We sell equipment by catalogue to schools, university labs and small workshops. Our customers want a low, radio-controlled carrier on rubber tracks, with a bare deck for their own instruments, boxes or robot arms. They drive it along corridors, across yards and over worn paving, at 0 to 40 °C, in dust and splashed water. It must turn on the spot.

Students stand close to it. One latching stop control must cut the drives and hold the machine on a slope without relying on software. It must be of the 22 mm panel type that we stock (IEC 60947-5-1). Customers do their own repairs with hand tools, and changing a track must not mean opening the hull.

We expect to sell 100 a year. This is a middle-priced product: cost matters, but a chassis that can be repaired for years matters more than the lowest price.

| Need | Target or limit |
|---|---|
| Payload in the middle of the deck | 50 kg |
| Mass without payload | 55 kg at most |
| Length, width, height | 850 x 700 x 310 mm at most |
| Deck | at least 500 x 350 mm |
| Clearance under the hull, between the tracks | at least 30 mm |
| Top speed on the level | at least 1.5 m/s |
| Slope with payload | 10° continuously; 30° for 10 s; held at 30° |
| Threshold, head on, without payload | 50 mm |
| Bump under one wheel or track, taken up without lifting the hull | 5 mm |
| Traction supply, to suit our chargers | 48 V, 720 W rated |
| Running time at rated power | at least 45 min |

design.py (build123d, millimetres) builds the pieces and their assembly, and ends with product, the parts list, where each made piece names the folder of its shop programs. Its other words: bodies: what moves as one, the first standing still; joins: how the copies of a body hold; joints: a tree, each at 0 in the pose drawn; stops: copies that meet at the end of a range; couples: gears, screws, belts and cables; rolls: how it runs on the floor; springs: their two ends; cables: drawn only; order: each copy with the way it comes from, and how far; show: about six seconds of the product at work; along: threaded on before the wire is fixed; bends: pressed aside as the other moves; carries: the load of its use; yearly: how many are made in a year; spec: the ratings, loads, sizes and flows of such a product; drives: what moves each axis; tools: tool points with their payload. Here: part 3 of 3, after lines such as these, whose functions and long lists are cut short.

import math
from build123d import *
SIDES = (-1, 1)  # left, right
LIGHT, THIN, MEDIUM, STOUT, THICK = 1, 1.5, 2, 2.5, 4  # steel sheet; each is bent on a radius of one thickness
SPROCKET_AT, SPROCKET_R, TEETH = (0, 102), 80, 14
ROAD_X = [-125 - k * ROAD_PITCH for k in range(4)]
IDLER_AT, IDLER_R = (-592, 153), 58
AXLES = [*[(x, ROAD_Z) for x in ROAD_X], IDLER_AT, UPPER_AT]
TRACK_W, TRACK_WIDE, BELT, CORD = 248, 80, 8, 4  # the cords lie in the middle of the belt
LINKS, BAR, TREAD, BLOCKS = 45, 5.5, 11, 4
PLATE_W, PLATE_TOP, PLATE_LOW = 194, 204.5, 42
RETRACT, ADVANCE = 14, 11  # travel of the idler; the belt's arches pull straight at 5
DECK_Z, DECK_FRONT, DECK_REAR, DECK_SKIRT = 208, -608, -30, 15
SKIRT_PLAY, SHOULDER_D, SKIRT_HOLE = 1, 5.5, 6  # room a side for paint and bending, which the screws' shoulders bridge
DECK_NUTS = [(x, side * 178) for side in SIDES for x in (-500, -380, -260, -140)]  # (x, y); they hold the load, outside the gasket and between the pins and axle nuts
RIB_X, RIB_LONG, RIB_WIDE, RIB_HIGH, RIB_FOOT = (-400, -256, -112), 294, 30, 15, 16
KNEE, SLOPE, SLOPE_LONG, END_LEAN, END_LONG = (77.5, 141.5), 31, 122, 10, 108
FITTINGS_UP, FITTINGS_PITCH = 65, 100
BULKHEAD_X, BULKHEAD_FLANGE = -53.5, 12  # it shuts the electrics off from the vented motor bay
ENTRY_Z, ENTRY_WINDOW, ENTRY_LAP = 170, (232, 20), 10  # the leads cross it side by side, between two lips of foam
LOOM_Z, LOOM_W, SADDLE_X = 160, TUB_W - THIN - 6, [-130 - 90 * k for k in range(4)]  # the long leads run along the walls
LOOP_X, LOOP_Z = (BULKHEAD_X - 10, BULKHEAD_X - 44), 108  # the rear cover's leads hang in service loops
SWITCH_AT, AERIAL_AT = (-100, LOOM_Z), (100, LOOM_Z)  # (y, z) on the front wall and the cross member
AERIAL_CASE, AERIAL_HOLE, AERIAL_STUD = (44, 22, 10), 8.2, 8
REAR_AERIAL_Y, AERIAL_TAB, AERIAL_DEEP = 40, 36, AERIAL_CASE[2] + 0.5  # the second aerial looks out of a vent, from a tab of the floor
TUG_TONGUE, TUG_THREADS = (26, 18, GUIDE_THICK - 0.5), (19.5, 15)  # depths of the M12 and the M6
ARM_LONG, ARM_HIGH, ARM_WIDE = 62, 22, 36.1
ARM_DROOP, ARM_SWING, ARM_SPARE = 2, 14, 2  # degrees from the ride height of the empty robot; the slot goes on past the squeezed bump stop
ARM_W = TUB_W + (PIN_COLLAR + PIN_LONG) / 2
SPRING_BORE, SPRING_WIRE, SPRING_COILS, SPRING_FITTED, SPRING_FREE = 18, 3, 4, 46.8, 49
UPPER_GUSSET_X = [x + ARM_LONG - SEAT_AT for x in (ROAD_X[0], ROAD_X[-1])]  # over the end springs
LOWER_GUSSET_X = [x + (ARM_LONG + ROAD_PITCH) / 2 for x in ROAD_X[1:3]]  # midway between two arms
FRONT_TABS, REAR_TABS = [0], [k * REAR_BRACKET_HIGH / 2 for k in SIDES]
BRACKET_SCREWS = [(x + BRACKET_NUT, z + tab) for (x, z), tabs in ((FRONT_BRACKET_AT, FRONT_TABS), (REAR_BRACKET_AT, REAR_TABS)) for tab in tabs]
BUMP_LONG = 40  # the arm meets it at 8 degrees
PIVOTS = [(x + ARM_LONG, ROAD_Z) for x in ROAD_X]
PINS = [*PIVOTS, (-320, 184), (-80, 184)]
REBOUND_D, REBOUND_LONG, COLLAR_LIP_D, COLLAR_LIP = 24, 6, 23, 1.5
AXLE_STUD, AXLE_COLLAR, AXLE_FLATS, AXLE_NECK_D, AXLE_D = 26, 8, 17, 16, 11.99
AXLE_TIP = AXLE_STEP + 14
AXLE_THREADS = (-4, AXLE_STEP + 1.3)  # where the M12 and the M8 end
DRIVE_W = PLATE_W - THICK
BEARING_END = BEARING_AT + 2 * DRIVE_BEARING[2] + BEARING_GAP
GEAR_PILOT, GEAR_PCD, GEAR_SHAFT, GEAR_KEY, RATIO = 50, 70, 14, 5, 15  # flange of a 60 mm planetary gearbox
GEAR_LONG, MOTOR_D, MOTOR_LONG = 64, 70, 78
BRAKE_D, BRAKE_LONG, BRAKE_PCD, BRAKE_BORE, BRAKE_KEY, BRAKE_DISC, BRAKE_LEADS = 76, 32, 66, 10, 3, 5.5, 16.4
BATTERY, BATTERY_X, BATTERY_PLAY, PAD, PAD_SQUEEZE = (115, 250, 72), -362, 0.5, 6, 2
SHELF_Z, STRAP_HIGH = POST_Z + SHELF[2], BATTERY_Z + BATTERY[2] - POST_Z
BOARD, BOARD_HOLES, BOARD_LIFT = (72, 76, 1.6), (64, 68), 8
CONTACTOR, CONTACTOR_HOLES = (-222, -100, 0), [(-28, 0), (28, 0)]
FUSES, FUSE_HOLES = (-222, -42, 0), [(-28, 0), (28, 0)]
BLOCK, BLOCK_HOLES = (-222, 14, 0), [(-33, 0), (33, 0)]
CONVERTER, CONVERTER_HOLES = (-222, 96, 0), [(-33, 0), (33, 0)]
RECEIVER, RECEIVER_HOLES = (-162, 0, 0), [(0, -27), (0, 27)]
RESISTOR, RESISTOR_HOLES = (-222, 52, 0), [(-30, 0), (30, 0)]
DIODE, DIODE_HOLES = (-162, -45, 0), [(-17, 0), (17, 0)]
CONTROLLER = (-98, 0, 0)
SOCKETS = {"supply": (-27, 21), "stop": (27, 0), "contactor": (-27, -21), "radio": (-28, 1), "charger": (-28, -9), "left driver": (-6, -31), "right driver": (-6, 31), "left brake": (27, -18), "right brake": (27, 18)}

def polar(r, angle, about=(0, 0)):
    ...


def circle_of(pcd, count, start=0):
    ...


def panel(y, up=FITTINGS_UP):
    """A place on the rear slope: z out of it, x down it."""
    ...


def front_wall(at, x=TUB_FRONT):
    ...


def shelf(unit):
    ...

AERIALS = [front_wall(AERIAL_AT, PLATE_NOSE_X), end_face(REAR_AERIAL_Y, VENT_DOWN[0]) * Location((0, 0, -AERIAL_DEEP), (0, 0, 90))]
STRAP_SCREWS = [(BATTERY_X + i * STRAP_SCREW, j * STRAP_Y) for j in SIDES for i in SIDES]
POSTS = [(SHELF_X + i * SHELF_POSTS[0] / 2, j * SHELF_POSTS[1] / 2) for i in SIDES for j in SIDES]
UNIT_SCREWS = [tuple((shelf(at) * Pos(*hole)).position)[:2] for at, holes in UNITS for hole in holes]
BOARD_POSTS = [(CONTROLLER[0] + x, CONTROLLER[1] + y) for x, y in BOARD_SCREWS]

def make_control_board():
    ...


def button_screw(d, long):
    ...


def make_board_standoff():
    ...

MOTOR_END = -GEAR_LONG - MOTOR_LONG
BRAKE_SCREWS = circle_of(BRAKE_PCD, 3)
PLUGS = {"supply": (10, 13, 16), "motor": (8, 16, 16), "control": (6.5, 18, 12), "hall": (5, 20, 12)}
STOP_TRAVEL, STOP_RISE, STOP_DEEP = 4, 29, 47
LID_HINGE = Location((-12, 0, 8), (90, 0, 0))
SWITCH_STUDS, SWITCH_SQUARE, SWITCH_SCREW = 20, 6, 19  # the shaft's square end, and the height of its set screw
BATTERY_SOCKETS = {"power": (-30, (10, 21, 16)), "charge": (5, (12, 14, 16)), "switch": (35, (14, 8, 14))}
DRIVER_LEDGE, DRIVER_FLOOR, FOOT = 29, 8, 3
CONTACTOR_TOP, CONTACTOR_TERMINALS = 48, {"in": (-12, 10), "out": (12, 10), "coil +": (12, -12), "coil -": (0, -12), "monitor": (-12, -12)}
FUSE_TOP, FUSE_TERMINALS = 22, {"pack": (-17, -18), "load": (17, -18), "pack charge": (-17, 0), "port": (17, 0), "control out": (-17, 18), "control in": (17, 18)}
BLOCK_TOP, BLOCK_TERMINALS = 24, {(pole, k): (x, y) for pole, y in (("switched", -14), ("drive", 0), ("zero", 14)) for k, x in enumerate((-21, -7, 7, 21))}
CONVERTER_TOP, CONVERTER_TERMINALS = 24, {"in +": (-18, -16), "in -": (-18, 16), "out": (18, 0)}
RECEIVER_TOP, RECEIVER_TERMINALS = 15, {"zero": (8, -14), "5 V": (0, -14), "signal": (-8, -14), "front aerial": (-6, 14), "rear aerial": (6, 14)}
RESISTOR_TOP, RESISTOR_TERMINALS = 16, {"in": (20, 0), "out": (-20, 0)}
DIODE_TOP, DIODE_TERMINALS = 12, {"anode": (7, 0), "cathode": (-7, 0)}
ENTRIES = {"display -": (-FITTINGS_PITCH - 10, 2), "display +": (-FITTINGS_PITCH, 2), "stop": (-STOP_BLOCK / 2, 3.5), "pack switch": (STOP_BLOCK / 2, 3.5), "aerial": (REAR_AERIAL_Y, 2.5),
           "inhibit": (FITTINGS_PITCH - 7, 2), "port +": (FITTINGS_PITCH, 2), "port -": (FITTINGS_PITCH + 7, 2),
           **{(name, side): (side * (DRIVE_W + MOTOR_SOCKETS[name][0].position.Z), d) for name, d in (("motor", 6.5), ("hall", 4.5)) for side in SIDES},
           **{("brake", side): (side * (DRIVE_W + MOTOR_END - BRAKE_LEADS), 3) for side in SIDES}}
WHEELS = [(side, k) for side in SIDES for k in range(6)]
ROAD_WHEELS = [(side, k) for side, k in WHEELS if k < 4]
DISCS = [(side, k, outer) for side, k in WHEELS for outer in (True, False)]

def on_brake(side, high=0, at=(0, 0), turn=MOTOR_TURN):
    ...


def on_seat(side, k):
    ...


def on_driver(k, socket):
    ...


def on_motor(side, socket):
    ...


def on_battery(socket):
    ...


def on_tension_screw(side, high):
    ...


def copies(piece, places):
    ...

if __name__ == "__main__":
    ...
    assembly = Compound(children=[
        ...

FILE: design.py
        *copies(button_screw(3, 8), [Pos(x, y, SHELF_Z + FOOT) for x, y in UNIT_SCREWS]),  # Unit screw
        *copies(make_board_standoff(), [Pos(x, y, SHELF_Z) for x, y in BOARD_POSTS]),  # Board standoff
        shelf(CONTROLLER) * Pos(0, 0, BOARD_LIFT) * make_control_board(),  # Control board-1
        *copies(button_screw(3, 6), [Pos(x, y, SHELF_Z + BOARD_LIFT + BOARD[2]) for x, y in BOARD_POSTS]),  # Board screw
    ])


# The product
# Screws and axles in tapped metal get medium thread locker; the idlers' axles, which are slackened in service, have a nylon patch instead, and clamp on masked, oiled faces.

def made(name, material, finish, *threads):
    return {name: {"folder": name.lower().replace(" ", "_"), "material": material, "finish": finish, **({"threads": list(threads)} if threads else {})}}


def bought(name, what, material=None, finish=None, grams=None, *threads, flexible=False):
    words = {"bought": what, "material": material, "finish": finish, "grams": grams, "threads": list(threads), "flexible": flexible}
    return {name: {word: value for word, value in words.items() if value}}


def thread(male, d, pitch, low, high, at=(0, 0)):
    return {"male": male, "d": d, "pitch": pitch, "from": [*at, low], "to": [*at, high]}


GREY, BLACK, ANODISED, STEEL = "#7d949e paint", "black paint", "#16171a anodised", "mild steel S235"
GEARMOTOR = "brushless motor 48 V 300 W 3000 rpm, IP54, with Hall sensors, winding thermistor and plugs, on a planetary gearbox 15:1"
BRAKE = "spring-applied brake 2 N m, 24 V, bore 10, 76 x 32, with dust ring and cap"
DRIVER = "brushless motor driver 48 V, 15 A, 30 A peak, with settable current limits, thermistor input, alarm output and plugs"
STOP = "emergency stop button 22 mm, 33 mm head, twist release, 2 NC"
PORT = "charging socket 60 V 10 A, 3 touch-proof female contacts, with sprung flip lid"
SWITCH = "battery isolator switch 60 V 50 A, 22 mm, with extension shaft and knob"
AERIAL = "2.4 GHz patch aerial for metal panels, IP67, with M8 stud, nut and lead"
PACK = "lithium-ion battery pack 48 V 18 Ah with protection board, thermistor, on-off input and plugs"
SHOULDER_SCREW = "shoulder screw M4, shoulder 5.5 x 2.5, as DIN 923 with hexagon socket", "steel", "blackened steel", 2, thread(True, 4, 0.7, -SKIRT_PLAY - THIN, -SKIRT_PLAY - THIN - 6)

pieces = {
    **made("Tub", "steel DC01", BLACK), **made("Spring rail", STEEL, BLACK), **made("Battery tray", "steel DC01", BLACK),
    **made("Bulkhead", "steel DC01", BLACK), **made("Rib ledge", "steel DC01", BLACK), **made("Cable seal", "foam", "black foam"), **made("Motor seal", "foam", "black foam"),
    **made("Side plate", STEEL, GREY), **made("Cross member", STEEL, BLACK), **made("Tug guide", STEEL, BLACK), **made("Slide plate", STEEL, "blackened steel"),
    **made("Tug", "aluminium 6061-T6", ANODISED, thread(False, 12, 1.75, -TUG_TONGUE[2], TUG_THREADS[0])),
    **made("Deck", "steel DC01", GREY), **made("Deck rib", "steel DC01", GREY), **made("Nose rib", "steel DC01", GREY), **made("Deck gasket", "foam", "black foam"), **made("Vent filter", "foam", "black foam"), **made("Rear cover", "steel DC01", GREY),

    **made("Arm", "aluminium 6061-T6", ANODISED, thread(False, 12, 1.75, -ARM_WIDE / 2, ARM_WIDE / 2, (-ARM_LONG, 0))),
    **made("Pin", "stainless steel 303", "blackened steel"), **made("Stop collar", "stainless steel 303", "blackened steel"), **made("Spring", "spring steel", BLACK), **made("Rear spring", "spring steel", BLACK),
    **made("Axle", "steel C45", "zinc steel", thread(True, 12, 1.75, -AXLE_STUD, AXLE_THREADS[0]), thread(True, 8, 1.25, AXLE_THREADS[1], AXLE_TIP)),
    **made("Wheel spacer", "aluminium 6061-T6", "#52666f paint"), **made("Wheel hub", "aluminium 6061-T6", ANODISED),
    **made("Road disc", "PA6", "#141416 plastic"), **made("Idler disc", "PA6", "#141416 plastic"), **made("Upper disc", "PA6", "#141416 plastic"), **made("Hub cap", "ASA", "#0c0c0e plastic"),
    **made("Sprocket", "acetal (POM)", "#18181a plastic"), **made("Ring", "steel DC01", "#9fb0b8 paint"), **made("Drive shaft", "steel C45", "blackened steel"), **made("Drive dowel", "stainless steel 303", "stainless steel"),
    **made("Bearing housing", "aluminium 6061-T6", ANODISED), **made("Bearing spacer", "aluminium 6061-T6", "aluminium"),
    **made("Battery pad", "foam", "black foam"), **made("Battery strap", "steel DC01", "zinc steel"), **made("Shelf", "aluminium 5052-H32", "aluminium"), **made("Control board", "FR4", "green plastic"),
    **made("Upper gusset", STEEL, BLACK), **made("Lower gusset", STEEL, BLACK), **made("Front bracket", STEEL, BLACK), **made("Rear bracket", STEEL, BLACK),
    **bought("Track", f"endless rubber track {TRACK_WIDE} x 37.5 x {LINKS}, aramid cords", "rubber", "#1b1c1f rubber", 2300),
    **bought("Gearbox", GEARMOTOR, "steel", "steel", 750, *[thread(False, 5, 0.8, -10, 0, at) for at in circle_of(GEAR_PCD, 4, 45)]),
    **bought("Gearbox output", GEARMOTOR, "steel", "steel", 400),
    **bought("Motor stator", GEARMOTOR, "steel", BLACK, 1150, *[thread(False, 4, 0.7, MOTOR_END, MOTOR_END + 10, at) for at in BRAKE_SCREWS]),
    **bought("Motor rotor", GEARMOTOR, "steel", "steel", 350), **bought("Motor power plug", GEARMOTOR, "pa6", "black plastic", 5), **bought("Motor signal plug", GEARMOTOR, "pa6", "black plastic", 2),
    **bought("Brake body", BRAKE, STEEL, "zinc steel", 597), **bought("Brake disc", BRAKE, "steel hub, aluminium disc with linings", "black linings", 53),
    **bought("Drive key", "parallel key DIN6885 A 5 x 5 x 25, steel C45", "steel C45", "bright steel", 4.7), **bought("Brake key", "parallel key DIN6885 A 3 x 3 x 10, steel C45", "steel C45", "bright steel", 0.66),
    **bought("Wheel bearing inner", "BEARING 6001"), **bought("Wheel bearing outer", "BEARING 6001"), **bought("Drive bearing inner", "BEARING 6005"), **bought("Drive bearing outer", "BEARING 6005"),
    **bought("Shaft seal", "rotary shaft seal 30 x 42 x 7, type AS, nbr", "rubber", "black rubber", 10),
    **bought("Circlip", "shaft circlip DIN 471 25 x 1.2, groove 23.9 x 1.3", "spring steel", "blackened spring steel", 1.8, flexible=True),
    **bought("Core plug", "cup core plug DIN 443, 22 mm, zinc plated", "steel", "zinc steel", 4.5),
    **bought("Inner pin screw", "hex flange bolt M6 x 16, class 8.8, zinc plated, DIN 6921", "steel, class 8.8", "zinc steel", 8.2, thread(True, 6, 1, -2, -16)),
    **bought("Deck screw", *SHOULDER_SCREW), **bought("Cover screw", *SHOULDER_SCREW),
    **bought("Grommet", "rubber grommet, blind, for a 12 mm hole, 12 x 8, 1.5 mm panel", "rubber", "black rubber", 0.96, flexible=True),
    **bought("Rebound sleeve", f"polyurethane tube 24 x 2, 90 Shore A, cut to {REBOUND_LONG}", "TPU", "black rubber", 1),
    **bought("Wire saddle", "self-adhesive wire saddle, opening 20 x 8", "pa6", "white plastic", 2),
    **bought("Bush", "flanged plain bush 12 x 14 x 12, flange 20, plastic", "filled pa6 with solid lubricant", "dark grey plastic", 0.94),
    **bought("Bump stop", f"bump stop 18 x {BUMP_LONG}, polyurethane 90 Shore A, with stud M4 x 6", "TPU", "black rubber", 10, thread(True, 4, 0.7, 0, 6)),
    **bought("Stop button body", STOP, "pa6", "black plastic", 12, thread(True, 22, 1.5, -13, -0.5)), **bought("Stop button bezel", STOP, "aluminium", "chrome", 4), **bought("Stop button head", STOP, "pa6", "red plastic", 9),
    **bought("Stop button nut", STOP, "pa6", "grey plastic", 4, thread(False, 22, 1.5, -6, 0)), **bought("Stop button contacts", STOP, "pa6", "grey plastic", 17),
    **bought("Display", "battery gauge with voltmeter 12 to 84 V, potted, snap-in", "ABS", "black plastic", 20),
    **bought("Charging port", PORT, "pa6", "black plastic", 18), **bought("Port lid", PORT, "pa6", "black plastic", 3),
    **bought("Main switch", SWITCH, "pa6", "black plastic", 70, thread(True, 22, 1.5, -1, 10)), **bought("Main switch knob", SWITCH, "pa6", "red plastic", 18),
    **bought("Main switch spindle", SWITCH, "zinc", "zinc steel", 20, {"male": False, "d": 4, "pitch": 0.7, "from": [0, -8, SWITCH_SCREW], "to": [0, -SWITCH_SQUARE / 2, SWITCH_SCREW]}), **bought("Main switch nut", SWITCH, "pa6", "black plastic", 4, thread(False, 22, 1.5, -6, 0)),
    **bought("Aerial", AERIAL, "ABS", "black plastic", 16, thread(True, 8, 0.75, -AERIAL_STUD, 0)), **bought("Aerial nut", AERIAL, "brass", "blackened steel", 1.4, thread(False, 8, 0.75, 0, 3)),
    **bought("Battery", PACK, "ABS", "blue plastic", 3900), **bought("Battery plug", PACK, "pa6", "yellow plastic", 7), **bought("Battery charge plug", PACK, "pa6", "red plastic", 5), **bought("Battery signal plug", PACK, "pa6", "black plastic", 2),
    **bought("Driver", DRIVER, "aluminium", ANODISED, 270), **bought("Driver power plug", DRIVER, "pa6", "green plastic", 5), **bought("Driver signal plug", DRIVER, "pa6", "green plastic", 2),
    **bought("Driver phase plug", DRIVER, "pa6", "black plastic", 5), **bought("Driver feedback plug", DRIVER, "pa6", "black plastic", 2),
    **bought("Precharge resistor", "wirewound resistor 100 ohm in an aluminium case, size 50", "aluminium", "aluminium", 32), **bought("Charge diode", "blocking diode module 100 V 10 A, insulated base", "pa6", "black plastic", 14),
    **bought("Contactor", "DC contactor 60 V 50 A, coil 24 V 3 W, with auxiliary contact", "pa6", "black plastic", 140), **bought("Fuse holder", "three-way fuse holder with blade fuses 58 V: 30 A, 5 A and 3 A", "pa6", "black plastic", 60),
    **bought("Terminal block", "terminal block, 3 poles of 4 ways, 6 mm2, 41 A", "pa6", "grey plastic", 70), **bought("Converter", "DC-DC converter 48 V to 24 V, 3 A", "aluminium", "aluminium", 120),
    **bought("Receiver", "radio receiver 2.4 GHz, 6 channels, 5 V, for two aerials", "ABS", "black plastic", 16),
    **bought("Board standoff", "male-female hexagon standoff M3 x 8 + 6, 5.5 across flats, brass", "brass", "brass", 1.78, thread(True, 3, 0.5, -6, -0.75), thread(False, 3, 0.5, BOARD_LIFT - 6, BOARD_LIFT)),
    **{name: {"bought": what} for name, what in {
        "Clinch standoff": "STANDOFF M4x8", "Clinch nut": "CLINCH M6", "Knob screw": "ISO4026 M4x5", "Outer pin screw": "ISO7380 M6x16", "Cross member screw": "ISO7380 M6x12", "Bracket nut": "CLINCH M6", "Deck nut": "CLINCH M6", "Bracket screw": "ISO7380 M6x12",
        "Cover guide": "ISO4762 M4x5", "Collar washer": "ISO7089 M12", "Axle washer": "ISO7089 M12", "Axle nut": "ISO7040 M12", "Tension washer": "ISO7089 M6", "Tension screw": "ISO4017 M6x50", "Keeper nut": "ISO7040 M6",
        "Wheel washer": "ISO7089 M8", "Wheel nut": "ISO7040 M8", "Disc screw": "ISO7380 M4x10", "Housing screw": "ISO4762 M4x12", "Gearbox screw": "ISO4762 M5x20", "Brake screw": "ISO4762 M4x40",
        "Port nut": "ISO10511 M3", "Strap screw": "ISO7380 M4x8", "Shelf screw": "ISO7380 M4x10", "Unit screw": "ISO7380 M3x8", "Board screw": "ISO7380 M3x6"}.items()},
    **{name: {"bought": what, "finish": "stainless steel"} for name, what in {
        "Cap screw": "ISO7380 M4x12", "Hub washer": "ISO7089 M5", "Hub screw": "ISO4762 M5x20", "Ring screw": "ISO7380 M5x12", "Port screw": "ISO7380 M3x10"}.items()},
}

HAND = dict(zip(SIDES, ("left", "right")))
ACROSS = [0, -1, 0]  # a positive turn drives forward


def names(piece, *numbers):
    return [f"{piece}-{number}" for number in numbers]


def lot(piece, each, k):
    """The k-th lot of so many copies, counted from 0."""
    return names(piece, *range(k * each + 1, (k + 1) * each + 1))


def one(piece, side):
    return f"{piece}-{SIDES.index(side) + 1}"


def per_side(piece, each, side):
    return lot(piece, each, SIDES.index(side))


def of_wheel(piece, wheel, each=1):
    return lot(piece, each, WHEELS.index(wheel))


def of_arm(piece, wheel, each=1):
    return lot(piece, each, ROAD_WHEELS.index(wheel))


def disc_copy(side, k, outer):
    kind = max(k - 3, 0)
    kin = [disc for disc in DISCS if max(disc[1] - 3, 0) == kind]
    return f"{('Road', 'Idler', 'Upper')[kind]} disc-{kin.index((side, k, outer)) + 1}"


def spring_copy(side, k):
    return per_side("Rear spring" if k < 2 else "Spring", 2, side)[k % 2]


def gussets(side):
    """The upper ones and the lower ones."""
    return per_side("Upper gusset", len(UPPER_GUSSET_X), side), per_side("Lower gusset", len(LOWER_GUSSET_X), side)


def brackets(side):
    """The front one and the rear one, each with its clinch nuts."""
    nuts = per_side("Bracket nut", len(BRACKET_SCREWS), side)
    return {one("Front bracket", side): nuts[:len(FRONT_TABS)], one("Rear bracket", side): nuts[len(FRONT_TABS):]}


def wheel_name(side, k):
    return f"{HAND[side]} {(*[f'road wheel {n + 1}' for n in range(4)], 'idler', 'upper wheel')[k]}"


def arm_name(side, k):
    return f"{HAND[side]} arm {k + 1}"


def carrier(side, k):
    return arm_name(side, k) if k < 4 else f"{HAND[side]} tensioner" if k == 4 else "hull"


def axle_set(wheel):
    """An axle, and what stands still with it."""
    return [copy for piece, each in (("Axle", 1), ("Wheel bearing inner", 2), ("Wheel washer", 1), ("Wheel nut", 1)) for copy in of_wheel(piece, wheel, each)]


def spot(place, *local):
    return [round(v, 2) for v in (place * Pos(*local)).position]


def at_axis(side, at, w):
    return [at[0], side * w, at[1]]


bodies, joints, joins, stops, couples, springs, drives = {"hull": ["Tub-1"]}, [], [], [], [], [], []
for side in SIDES:
    hand = HAND[side]
    sprocket, rotor, slide, screw = f"{hand} sprocket", f"{hand} rotor", f"{hand} tensioner", f"{hand} tension screw"
    bodies[sprocket] = [copy for piece, each in (("Drive shaft", 1), ("Core plug", 1), ("Drive dowel", 6), ("Circlip", 1), ("Drive bearing inner", 2), ("Gearbox output", 1), ("Drive key", 1), ("Sprocket", 1), ("Hub washer", 6), ("Hub screw", 6), ("Ring", 1), ("Ring screw", TEETH)) for copy in per_side(piece, each, side)]
    bodies[rotor] = [one(piece, side) for piece in ("Motor rotor", "Brake key", "Brake disc")]
    bodies[slide] = [*axle_set((side, 4)), one("Tug", side), one("Slide plate", side)]
    bodies[screw] = [one("Tension screw", side), one("Keeper nut", side)]
    joints += [
        {"name": sprocket, "type": "hinge", "on": "hull", "moves": sprocket, "at": at_axis(side, SPROCKET_AT, DRIVE_W + BEARING_END / 2), "axis": ACROSS},
        {"name": rotor, "type": "hinge", "on": "hull", "moves": rotor, "at": at_axis(side, SPROCKET_AT, DRIVE_W - GEAR_LONG), "axis": ACROSS},
        {"name": slide, "type": "slide", "on": "hull", "moves": slide, "at": at_axis(side, IDLER_AT, PLATE_W - THICK / 2), "axis": [-1, 0, 0], "range": [-RETRACT, ADVANCE], "holds_by": [one("Tug guide", side), one("Tug", side)]},
        {"name": screw, "type": "hinge", "on": "hull", "moves": screw, "at": spot(on_tension_screw(side, 0)), "axis": [1, 0, 0], "range": [-RETRACT * 360, ADVANCE * 360]},
    ]
    couples += [
        {"follows": rotor, "drive": sprocket, "ratio": RATIO, "between": [one("Motor rotor", side), one("Gearbox output", side)], "unit": True},
        {"follows": slide, "drive": screw, "ratio": 1 / 360, "between": [one("Tug", side), one("Tension screw", side)]},
    ]
    stops += [{"joint": slide, "at": end, "between": [*of_wheel("Axle", (side, 4)), one("Side plate", side)]} for end in (-RETRACT, ADVANCE)]
    drives.append({"joint": sprocket, "by": [one("Motor stator", side), one("Motor rotor", side)], "rated": 13, "peak": 25, "speed": 1200, "brake": True})
    joins += [[one("Tug guide", side), "Cross member-1", "weld"], [one("Spring rail", side), "Tub-1", "weld"]]  # MIG: round both laps of the guide, above and below the rail in stitches 30 long, at each spring and midway between
    joins += [[copy, base, "weld"] for row in gussets(side) for copy in row for base in ("Tub-1", one("Spring rail", side))]  # MIG: unbroken 1.5 fillets on both faces, to wall, rim and rail, carried round the tips
    joins += [[copy, "Tub-1", "weld"] for copy in brackets(side)]  # MIG, as the gussets, in a jig that stands in the pins' holes and holds the tabs at the pins' length within 0.1
    joins += [[one("Front bracket", side), one("Spring rail", side), "weld"]]  # MIG, on both faces; the rail's stitch runs up to the web from either side
    joins += [[copy, base, "press"] for base, nuts in brackets(side).items() for copy in nuts]
    joins += [[one("Core plug", side), one("Drive shaft", side), "press"]]  # with sealant
    joins += [[dowel, one("Sprocket", side), "press"] for dowel in per_side("Drive dowel", 6, side)]
    joins += [[one("Shaft seal", side), one("Bearing housing", side), "press"]]
    joins += [[ring, one("Drive shaft", side), "press"] for ring in per_side("Drive bearing inner", 2, side)]
    joins += [[copy, one("Tug guide", side), "press"] for copy in per_side("Clinch nut", 2, side)]
for wheel in ROAD_WHEELS:
    (side, k), arm = wheel, arm_name(*wheel)
    bodies[arm] = [*of_arm("Arm", wheel), *of_arm("Bush", wheel, 2), *of_arm("Stop collar", wheel), *of_arm("Rebound sleeve", wheel), *axle_set(wheel)]
    joints.append({"name": arm, "type": "hinge", "on": "hull", "moves": arm, "at": at_axis(side, PIVOTS[k], ARM_W), "axis": [0, 1, 0], "range": [-ARM_DROOP, ARM_SWING]})
    # Polyurethane ends the swing both ways; at full lift the bump stop is squeezed by 5
    stops += [{"joint": arm, "at": -ARM_DROOP, "between": [*of_arm("Rebound sleeve", wheel), one("Side plate", side)]}, {"joint": arm, "at": ARM_SWING, "between": [*of_arm("Arm", wheel), *of_arm("Bump stop", wheel)]}]
    springs.append({"copy": spring_copy(*wheel), "from": ["hull", spot(on_seat(*wheel), 0, 0, SPRING_FITTED)], "to": [arm, spot(on_seat(*wheel))]})
    joins.append([*of_arm("Rebound sleeve", wheel), *of_arm("Stop collar", wheel), "press"])
    joins += [[bush, *of_arm("Arm", wheel), "press"] for bush in of_arm("Bush", wheel, 2)]
for wheel in WHEELS:
    (side, k), name, hubs = wheel, wheel_name(*wheel), of_wheel("Wheel hub", wheel, 2)
    discs = [disc_copy(*wheel, outer) for outer in (True, False)]
    bodies[name] = [*discs, *hubs, *[copy for piece, each in (("Wheel spacer", 1), ("Wheel bearing outer", 2), ("Disc screw", 3), ("Hub cap", 1), ("Cap screw", 3)) for copy in of_wheel(piece, wheel, each)]]
    joints.append({"name": name, "type": "hinge", "on": carrier(*wheel), "moves": name, "at": at_axis(side, AXLES[k], TRACK_W), "axis": ACROSS})
    couples += [{"follows": name, "drive": f"{HAND[side]} sprocket", "between": [disc, one("Sprocket", side)], "belt": one("Track", side)} for disc in discs]  # the track's lugs mesh with the sprocket; the discs only roll on its lanes
    joins += [[copy, hub, "press"] for hub, ring in zip(hubs, of_wheel("Wheel bearing outer", wheel, 2)) for copy in (ring, *of_wheel("Wheel spacer", wheel))]
bodies["stop button"] = ["Stop button head-1"]
joints.append({"name": "stop button", "type": "slide", "on": "hull", "moves": "stop button", "at": spot(panel(0), 0, 0, 8), "axis": [-polar(1, 90 - SLOPE)[0], 0, -polar(1, 90 - SLOPE)[1]], "range": [0, STOP_TRAVEL], "holds_by": ["Stop button body-1", "Stop button head-1"]})
stops.append({"joint": "stop button", "at": STOP_TRAVEL, "between": ["Stop button head-1", "Stop button body-1"]})
bodies["main switch"], bodies["port lid"] = ["Main switch spindle-1", "Main switch knob-1", "Knob screw-1"], ["Port lid-1"]
joints.append({"name": "main switch", "type": "hinge", "on": "hull", "moves": "main switch", "at": spot(front_wall(SWITCH_AT), 0, 0, 6), "axis": [-1, 0, 0], "range": [0, 90], "holds_by": ["Main switch-1", "Main switch spindle-1"]})  # from on to off
joints.append({"name": "port lid", "type": "hinge", "on": "hull", "moves": "port lid", "at": spot(panel(FITTINGS_PITCH) * LID_HINGE), "axis": ACROSS, "range": [0, 110], "holds_by": ["Charging port-1", "Port lid-1"]})  # its own spring shuts it
joins += [[copy, "Tub-1", "weld"] for copy in (*lot("Rib ledge", 2 * len(RIB_X), 0), "Bulkhead-1", "Battery tray-1")]  # spot welds
joins += [[copy, "Deck-1", "weld"] for copy in (*lot("Deck rib", len(RIB_X), 0), "Nose rib-1")]  # spot welds
joins += [[copy, "Deck-1", "press"] for copy in lot("Deck nut", len(DECK_NUTS), 0)]
joins += [[copy, "Tub-1", "glue"] for copy in ("Deck gasket-1", *lot("Motor seal", 4, 0), *lot("Wire saddle", 2 * len(SADDLE_X), 0))]  # self-adhesive
joins += [["Battery pad-1", "Battery tray-1", "glue"], ["Vent filter-1", "Rear cover-1", "glue"], *[[copy, "Bulkhead-1", "glue"] for copy in lot("Cable seal", 2, 0)], ["Display-1", "Rear cover-1", "snap"], ["Grommet-1", "Tub-1", "snap"]]
BATTERY_PLUGS = ["Battery plug-1", "Battery charge plug-1", "Battery signal plug-1"]
joins += [[copy, "Battery-1", "press"] for copy in BATTERY_PLUGS]  # pushed in by hand and held by their sprung contacts
joins += [[copy, "Tub-1", "press"] for copy in lot("Clinch standoff", len(STRAP_SCREWS + POSTS), 0)]


# Order of assembly

def put(copies, way=None, travel=None):
    return {"put": [copies] if isinstance(copies, str) else copies, **({"from": list(way), "travel": travel} if way else {})}


def led(copy, *moves):
    """Its moves count from its place outward."""
    return {"put": [copy], "path": [list(move) for move in moves]}


def group(name, way, travel, *steps):
    return [{"group": name, "steps": list(steps)}, put(f"@{name}", way, travel)]


ABOVE, BELOW, AHEAD, BEHIND = (0, 0, 1), (0, 0, -1), (-1, 0, 0), (1, 0, 0)
OFF_PANEL = (polar(1, 90 - SLOPE)[0], 0, polar(1, 90 - SLOPE)[1])
UNDER_PANEL = tuple(-v for v in OFF_PANEL)

OFF_END = (polar(1, -END_LEAN)[0], 0, polar(1, -END_LEAN)[1])

order = [put("Tub-1"), put("Bulkhead-1", ABOVE, 170), put("Battery tray-1", ABOVE, 170), put(lot("Rib ledge", 2 * len(RIB_X), 0), ABOVE, 40)]
for side in SIDES:  # after the spot welds, whose electrodes need the bare wall
    out, (upper, lower) = (0, side, 0), gussets(side)
    order += [put(upper, out, 20), put(one("Spring rail", side), out, 40), put(lower, out, 40)]
    for end, (copy, nuts) in zip(("front", "rear"), brackets(side).items()):
        order += group(f"{HAND[side]} {end} bracket", out, 40, put(copy), put(nuts, (0, -side, 0), 10))
order += [put(lot("Clinch standoff", 8, 0), BELOW, 15), put(lot("Bump stop", 8, 0), BELOW, 70), put([spring_copy(*wheel) for wheel in ROAD_WHEELS], BELOW, 70),
          put(["Main switch-1", "Main switch spindle-1"], BEHIND, 40), put("Main switch nut-1", AHEAD, 35), put("Grommet-1", AHEAD, 10), put("Aerial-2", OFF_END, 15), put("Aerial nut-2", [-v for v in OFF_END], 12)]
for side in SIDES:
    out, within = (0, side, 0), (0, -side, 0)
    order += [put(per_side("Pin", len(PINS), side), out, 20), put(per_side("Inner pin screw", len(PINS), side), within, 25)]
    for k in range(4):  # each arm goes onto its pin hanging down, and is swung up to its spring
        bushes = of_arm("Bush", (side, k), 2)
        order += group(arm_name(side, k), out, 45, put(of_arm("Arm", (side, k))), put(bushes[0], out, 15), put(bushes[1], within, 15))
        order[-1]["turn"] = {"at": at_axis(side, PIVOTS[k], ARM_W), "axis": [0, 1, 0], "angle": -20}
    order += group(f"{HAND[side]} side plate", out, 40, put(one("Side plate", side)), put(one("Cover guide", side), out, 10), put(one("Collar washer", side), out, 10), put(of_wheel("Axle", (side, 5)), out, 35),
                   put(one("Axle washer", side), within, 30), put(one("Axle nut", side), within, 30))
    order += [put(per_side("Outer pin screw", len(PINS), side), out, 25), put(per_side("Bracket screw", len(BRACKET_SCREWS), side), out, 20)]
    if side < 0:  # the cross member is a spacer like the pins: the second plate closes on it
        order += group("cross member", within, 20, put("Cross member-1"), put(lot("Tug guide", 2, 0), BEHIND, 30), *[put(per_side("Clinch nut", 2, end), (0, -end, 0), 10) for end in SIDES],
                       put("Aerial-1", AHEAD, 15), put("Aerial nut-1", BEHIND, 12))
    order += [put(per_side("Cross member screw", 2, side), out, 20)]
for side in SIDES:
    hand, out, within = HAND[side], (0, side, 0), (0, -side, 0)
    inner, outer = per_side("Drive bearing inner", 2, side), per_side("Drive bearing outer", 2, side)
    motor = group(f"{hand} gearmotor", within, 40, put([one(piece, side) for piece in ("Gearbox", "Gearbox output", "Motor stator", "Motor rotor")]), put([one("Drive key", side), one("Brake key", side)], BEHIND, 10),
                  put([one("Brake body", side), one("Brake disc", side)], within, 20), put(per_side("Brake screw", 3, side), within, 40))
    order += group(f"{hand} drive", out, 200, put(one("Bearing housing", side)), put(one("Shaft seal", side), out, 12), put(one("Drive shaft", side), out, 50), put(one("Core plug", side), out, 10), put([inner[0], outer[0]], within, 40), put(one("Bearing spacer", side), within, 30),
                   put([inner[1], outer[1]], within, 20), put(one("Circlip", side), within, 8), *motor, put(per_side("Gearbox screw", 4, side), out, 45))
    order += [put(per_side("Housing screw", 6, side), out, 45), *[led(half, (0, 10 * side, 0), (0, 0, way)) for half, way in zip(per_side("Motor seal", 2, side), (110, -70))]]
    out_of_nose = (0, -45 * side, 0), (50, 0, 0), (0, 0, 100)
    order += [led(one("Tug", side), *out_of_nose), put(one("Slide plate", side), out, 10), put(of_wheel("Axle", (side, 4)), out, 35)]
    order += [led(one("Keeper nut", side), *out_of_nose), put(one("Tension washer", side), AHEAD, 10), put(one("Tension screw", side), AHEAD, 55)]
    for k in range(4):
        order += group(f"{hand} axle {k + 1}", out, 35, put(of_arm("Stop collar", (side, k))), put(of_arm("Rebound sleeve", (side, k)), within, 10), put(of_wheel("Axle", (side, k)), out, 30))
    for k in range(6):  # the outer discs stay off until the track is on
        hubs, inner, outer = [of_wheel(piece, (side, k), 2) for piece in ("Wheel hub", "Wheel bearing inner", "Wheel bearing outer")]
        order += group(wheel_name(side, k), out, 100, put(of_wheel("Wheel spacer", (side, k))), put(hubs[0], out, 12), put(hubs[1], within, 12), put([inner[0], outer[0]], out, 18), put([inner[1], outer[1]], within, 18),
                       put(disc_copy(side, k, False), within, 25), put(of_wheel("Disc screw", (side, k), 3), within, 15))
    order += [put(per_side("Wheel washer", 6, side), out, 20), put(per_side("Wheel nut", 6, side), out, 20)]
order += [put("Main switch knob-1", AHEAD, 150), put("Knob screw-1", ABOVE, 10), put("Cable seal-1", BEHIND, 20),
          *[put(per_side("Wire saddle", len(SADDLE_X), side), (0, -side, 0), 15) for side in SIDES], put(lot("Motor power plug", 2, 0) + lot("Motor signal plug", 2, 0), ABOVE, 20),
          put("Battery pad-1", ABOVE, 170), put("Battery-1", ABOVE, 170), put(lot("Battery strap", 2, 0), ABOVE, 170), put(lot("Strap screw", 4, 0), ABOVE, 170), put("Shelf-1", ABOVE, 170), put(lot("Shelf screw", 4, 0), ABOVE, 170),
          put([*lot("Driver", 2, 0), "Contactor-1", "Fuse holder-1", "Terminal block-1", "Converter-1", "Receiver-1", "Precharge resistor-1", "Charge diode-1"], ABOVE, 170), put(lot("Unit screw", len(UNIT_SCREWS), 0), ABOVE, 170), put(lot("Board standoff", 4, 0), ABOVE, 170),
          put("Control board-1", ABOVE, 170), put(lot("Board screw", 4, 0), ABOVE, 170), put([copy for kind in ("power", "phase", "feedback", "signal") for copy in lot(f"Driver {kind} plug", 2, 0)] + BATTERY_PLUGS, ABOVE, 170),
          put("Cable seal-2", BEHIND, 20)]
order += group("rear cover", BEHIND, 140, put("Rear cover-1"), put("Vent filter-1", [-v for v in OFF_END], 20), put("Display-1", OFF_PANEL, 25), put(["Stop button body-1", "Stop button bezel-1", "Stop button head-1"], OFF_PANEL, 20), put("Stop button nut-1", UNDER_PANEL, 20), put("Stop button contacts-1", UNDER_PANEL, 10),
               put(["Charging port-1", "Port lid-1"], OFF_PANEL, 25), put(lot("Port screw", 2, 0), OFF_PANEL, 15), put(lot("Port nut", 2, 0), UNDER_PANEL, 25))
order += [put("Deck gasket-1", ABOVE, 20), *group("deck", ABOVE, 60, put("Deck-1"), put([*lot("Deck rib", len(RIB_X), 0), "Nose rib-1"], BELOW, 30), put(lot("Deck nut", len(DECK_NUTS), 0), BELOW, 10))]
for side in SIDES:
    out = (0, side, 0)
    order += [put([one("Cover screw", side), *per_side("Deck screw", 4, side)], out, 12), *group(f"{HAND[side]} sprocket", out, 30, put(one("Sprocket", side)), put(per_side("Drive dowel", 6, side), out, 35)),
              put(per_side("Hub washer", 6, side), out, 25), put(per_side("Hub screw", 6, side), out, 35),
              put(one("Track", side), out, 100),  # with the idler drawn back; its lugs have no rim to climb
              put([disc_copy(side, k, True) for k in range(6)], out, 35), put(per_side("Hub cap", 6, side), out, 25), put(per_side("Cap screw", 18, side), out, 25),
              put(one("Ring", side), out, 30), put(per_side("Ring screw", TEETH, side), out, 35)]

# Wiring
# Rails: pack, 48 V, 30 A fuse -> main switch -> "switched" pole (6 mm2) -> contactor -> "drive" pole -> each driver (2.5 mm2, 7.5 A rated, 14 A peak).
#        The precharge resistor bridges the contactor (0.55 A at most); the board closes that 1.5 s after power comes on, when the drivers' capacitors are full.
#        "switched" pole -> 3 A fuse -> display and converter -> 24 V, 1.4 of its 3 A -> control board, which makes 5 V, 0.05 A for itself and the receiver.
#        Charging port -> blocking diode, which leaves the port dead -> 5 A fuse -> the pack's charge plug. The charger's plug grounds the third contact, and the board then won't drive.
# Motors: each by a three-core cable from its driver; its Hall sensors and thermistor by a seven-core cable from the same driver; speed, direction, enable and alarm between driver and board.
#        Each driver is set to 14 A for 30 s and 7.5 A after that, and stops at 120 C in the winding; its alarm makes the board stop and brake both tracks.
# Stop button: one closed contact passes the 24 V for the contactor's coil (0.13 A) and both brakes (0.62 A each), whose returns the board switches; a suppressor drops them fast.
#        The other holds the pack's output on, so the button is also the everyday on-off switch, and cuts the drives even if the contactor welds.
#        The board reads the contactor's auxiliary contact, and starts only if that is open and the sticks are centred. The main switch isolates the pack for storage and service.
# Receiver: a three-wire servo lead to the board, and a coaxial lead to each aerial; it takes the stronger signal, and the board brakes if both are lost.
# Leads end in crimped lugs with boots at the terminals, in keyed plugs at the board, and in push-on tabs at the rear cover's fittings;

def terminal(unit, high, at):
    return spot(shelf(unit), *at, high + 3), ABOVE


def socket(name, along=0):
    return spot(shelf(CONTROLLER) * Pos(*SOCKETS[name]), along, 0, BOARD_LIFT + BOARD[2]), ABOVE


def plug(place, size, along=0):
    return spot(place, 0, along, size[2]), ABOVE


def cable(d, colour, start, end, *between):
    """start and end are a point and the way out of it; between are points with the way that the cable runs there."""
    stations = [start, *between, (end[0], [-v for v in end[1]])]
    return {"d": d, "finish": f"{colour} rubber", "through": [["hull", [round(v, 2) for v in point], [round(v, 3) for v in way]] for point, way in stations]}


def bow(d, colour, start, end, crown):
    """A cable from one upright terminal to another, with its crown at that height."""
    a, b = Vector(start[0]), Vector(end[0])
    level = Vector(b.X - a.X, b.Y - a.Y)
    way, r = level.normalized(), min(level.length / 2, crown - max(a.Z, b.Z))
    knees = [a + way * r, b - way * r][: 1 if level.length < 2 * r + 1 else 2]
    rises = [[((p.X, p.Y, crown - r), up)] if crown - r > p.Z + 1 else [] for p, up in ((a, ABOVE), (b, BELOW))]
    return cable(d, colour, start, end, *rises[0], *[((p.X, p.Y, crown), way) for p in knees], *rises[1])


def laid(d, colour, *corners):
    """A cable that runs straight from corner to corner, and bends at each on three and a half diameters."""
    points = [Vector(*corner) for corner in corners]
    ways = [(b - a).normalized() for a, b in zip(points, points[1:])]
    bends = [(corner + way * side * 3.5 * d * math.tan(math.radians(a.get_angle(b) / 2)), way) for corner, a, b in zip(points[1:], ways, ways[1:]) for side, way in ((-1, a), (1, b))]
    return cable(d, colour, (points[0], ways[0]), (points[-1], -ways[-1]), *bends)


def along_wall(side, up, *ends):
    """Through the saddles, so far above their middle."""
    return [(x, side * LOOM_W, LOOM_Z + up) for x in ends]


def down_to(end, high):
    return (*end[0][:2], high), end[0]


def from_bay(name, colour, behind, *ahead):
    """A lead through the bulkhead, by its corners behind it and ahead of it."""
    y, d = ENTRIES[name]
    return laid(d, colour, *behind, (LOOP_X[0], y, ENTRY_Z), *ahead)


def service_loop(name, high=ENTRY_Z):
    """Slack ahead of the bulkhead. It draws out between the foam lips, so that the fittings are plugged with the rear cover off."""
    y, (near, far) = ENTRIES[name][0], LOOP_X
    return (near, y, LOOP_Z), (far, y, LOOP_Z), (far, y, high)


def rising(place, *at):
    """From a motor or brake up to the bulkhead's window."""
    start = spot(place, *at)
    return start, (*start[:2], ENTRY_Z)


def to_window(name, *corners):
    return *corners, (BULKHEAD_X + 13, ENTRIES[name][0], ENTRY_Z)


def under_fitting(name, deep):
    return to_window(name, *[spot(panel(ENTRIES[name][0]), 0, 0, -z) for z in (deep, deep + 10)])


def from_stop(name):
    return to_window(name, spot(panel(ENTRIES[name][0]), -13, 0, 8 - STOP_DEEP))


def battery_plug(name, along=0):
    return plug(on_battery(name), BATTERY_SOCKETS[name][1], along)


def driver_plug(k, name, along=0):
    return plug(on_driver(k, name), PLUGS[name], along)


contactor = {name: terminal(CONTACTOR, CONTACTOR_TOP, at) for name, at in CONTACTOR_TERMINALS.items()}
fuses = {name: terminal(FUSES, FUSE_TOP, at) for name, at in FUSE_TERMINALS.items()}
block = {name: terminal(BLOCK, BLOCK_TOP, at) for name, at in BLOCK_TERMINALS.items()}
converter = {name: terminal(CONVERTER, CONVERTER_TOP, at) for name, at in CONVERTER_TERMINALS.items()}
receiver = {name: terminal(RECEIVER, RECEIVER_TOP, at) for name, at in RECEIVER_TERMINALS.items()}
switch_in, switch_out = [spot(front_wall(SWITCH_AT), 0, side * SWITCH_STUDS / 2, -42) for side in (1, -1)]
resistor = {name: terminal(RESISTOR, RESISTOR_TOP, at) for name, at in RESISTOR_TERMINALS.items()}
diode = {name: terminal(DIODE, DIODE_TOP, at) for name, at in DIODE_TERMINALS.items()}
aerial = spot(AERIALS[0], 0, 0, -AERIAL_STUD)
BATTERY_AHEAD = BATTERY_X - BATTERY[0] / 2 - 5.5  # the leads go round the pack, so that it lifts straight out
cables = [
    bow(4.5, "red", battery_plug("power", -5), fuses["pack"], 163),
    bow(4.5, "black", battery_plug("power", 5), block["zero", 0], 164),
    laid(4.5, "red", switch_in, (BATTERY_AHEAD, *switch_in[1:]), *along_wall(-1, -5, BATTERY_AHEAD, -275), *down_to(fuses["load"], 157)),
    laid(4.5, "red", switch_out, (BATTERY_AHEAD, *switch_out[1:]), *along_wall(-1, 5, BATTERY_AHEAD, -286), *down_to(block["switched", 0], 178)),
    bow(4.5, "red", block["switched", 1], contactor["in"], 150),
    bow(4.5, "red", contactor["out"], block["drive", 2], 142),
    bow(3, "red", block["switched", 2], resistor["in"], 108),
    laid(3, "red", *down_to(resistor["out"], 110)[::-1], (-256, 33, 110), *down_to(block["drive", 0], 110)),
    bow(3.5, "red", block["switched", 3], fuses["control in"], 108),
    bow(2, "red", fuses["control out"], converter["in +"], 112),
    bow(2, "black", block["zero", 1], converter["in -"], 120),
    bow(4, "grey", converter["out"], socket("supply"), 116),
    bow(2, "red", diode["cathode"], fuses["port"], 104),
    bow(2, "red", fuses["pack charge"], battery_plug("charge", -3), 154),
    bow(2, "red", socket("contactor", -3.75), contactor["coil +"], 132),
    bow(2, "black", socket("contactor", -1.25), contactor["coil -"], 136),
    bow(3, "grey", socket("contactor", 2.5), contactor["monitor"], 146),
    *[bow(1.3, colour, socket("radio", 2 * k), receiver[core], 102 + 3 * k) for k, (core, colour) in enumerate((("zero", "black"), ("5 V", "red"), ("signal", "white")), -1)],
    laid(2.5, "black", aerial, (BATTERY_AHEAD, *aerial[1:]), *along_wall(1, -7, BATTERY_AHEAD, -180), *down_to(receiver["front aerial"], 166)),
    from_bay("aerial", "black", to_window("aerial", *[spot(AERIALS[1], 0, 0, -z) for z in (AERIAL_STUD, AERIAL_STUD + 10)], (24, REAR_AERIAL_Y, 150)), *down_to(receiver["rear aerial"], ENTRY_Z)),
    from_bay("stop", "yellow", from_stop("stop"), *service_loop("stop", 150), *down_to(socket("stop"), 150)),
    from_bay("pack switch", "yellow", from_stop("pack switch"), *service_loop("pack switch", 182), (-200, 35, 182), *down_to(battery_plug("switch"), 176)),
    from_bay("display +", "red", under_fitting("display +", 16), *service_loop("display +"), *along_wall(-1, -3, -115, -239), *down_to(fuses["control out"], 182)),
    from_bay("display -", "black", under_fitting("display -", 16), *service_loop("display -"), *along_wall(-1, 3, -115, -232), *down_to(block["zero", 1], 184)),
    from_bay("inhibit", "white", under_fitting("inhibit", 20), *service_loop("inhibit", 178), *down_to(socket("charger"), 176)),
    from_bay("port +", "red", under_fitting("port +", 20), *service_loop("port +"), *along_wall(1, 3, -115, -145), *down_to(diode["anode"], 178)),
    from_bay("port -", "black", under_fitting("port -", 20), *service_loop("port -"), *along_wall(1, -2, -115, -330), *down_to(battery_plug("charge", 3), 168)),
]

for k, side in enumerate(SIDES):
    hand = HAND[side]
    cables += [
        bow(3.5, "red", block["drive", 1 + 2 * k], driver_plug(k, "supply", -3 * side), 128 + 24 * k),
        bow(3.5, "black", block["zero", 2 + k], driver_plug(k, "supply", 3 * side), 140 + 18 * k),
        bow(3.5, "grey", socket(f"{hand} driver"), driver_plug(k, "control"), 108),
        from_bay(("motor", side), "black", rising(on_motor(side, "motor"), 0, 0, PLUGS["motor"][2]), *down_to(driver_plug(k, "motor"), ENTRY_Z)),
        from_bay(("hall", side), "grey", rising(on_motor(side, "hall"), 0, 0, PLUGS["hall"][2]), *[(-100, 56, ENTRY_Z)] * k, *down_to(driver_plug(k, "hall"), ENTRY_Z)),
        from_bay(("brake", side), "black", rising(on_brake(side), 3 - BRAKE_D / 2, 0, BRAKE_LEADS), *down_to(socket(f"{hand} brake"), 130)),
    ]

product = {
    "name": "Rubber tracked robot chassis", "yearly": 100, "pieces": pieces, "bodies": bodies, "joins": joins, "joints": joints, "stops": stops, "couples": couples, "springs": springs, "drives": drives, "cables": cables, "order": order,
    "rolls": {"along": [-1, 0, 0], "wheels": [[wheel_name(side, k), disc_copy(side, k, True)] for side in SIDES for k in (0, 3)], "driven_by": wheel_name(-1, 0)},  # the road wheels roll on the tracks' lower runs, 19 above the floor, and each side has its own drive
    "bends": [[*of_arm("Bump stop", wheel), *of_arm("Arm", wheel)] for wheel in ROAD_WHEELS],
    "tools": [{"on": "Deck-1", "at": [sum(ROAD_X) / 4, 0, DECK_Z], "payload_kg": 50}],
    "carries": [{"on": ["Deck-1"], "newtons": 490}],
    "show": [
        {"move": {"left sprocket": 360, "right sprocket": 360}, "seconds": 2},
        {"move": {arm_name(side, k): ARM_SWING for side, k in ROAD_WHEELS if k % 2}, "seconds": 0.5},
        {"move": {arm_name(side, k): 0 if k % 2 else ARM_SWING for side, k in ROAD_WHEELS}, "seconds": 0.5},
        {"move": {arm_name(*wheel): 0 for wheel in ROAD_WHEELS}, "seconds": 0.5},
        {"move": {"left sprocket": 0, "right sprocket": 0}, "seconds": 2},
        {"move": {"stop button": STOP_TRAVEL}, "seconds": 0.5},
    ],
    "spec": {
        "size": [770, 606, 279], "grams": 46000,
        "volts": 48, "watts": 720, "loads": [{"joint": drive["joint"], "newton_metres": drive["peak"]} for drive in drives],
    },
}
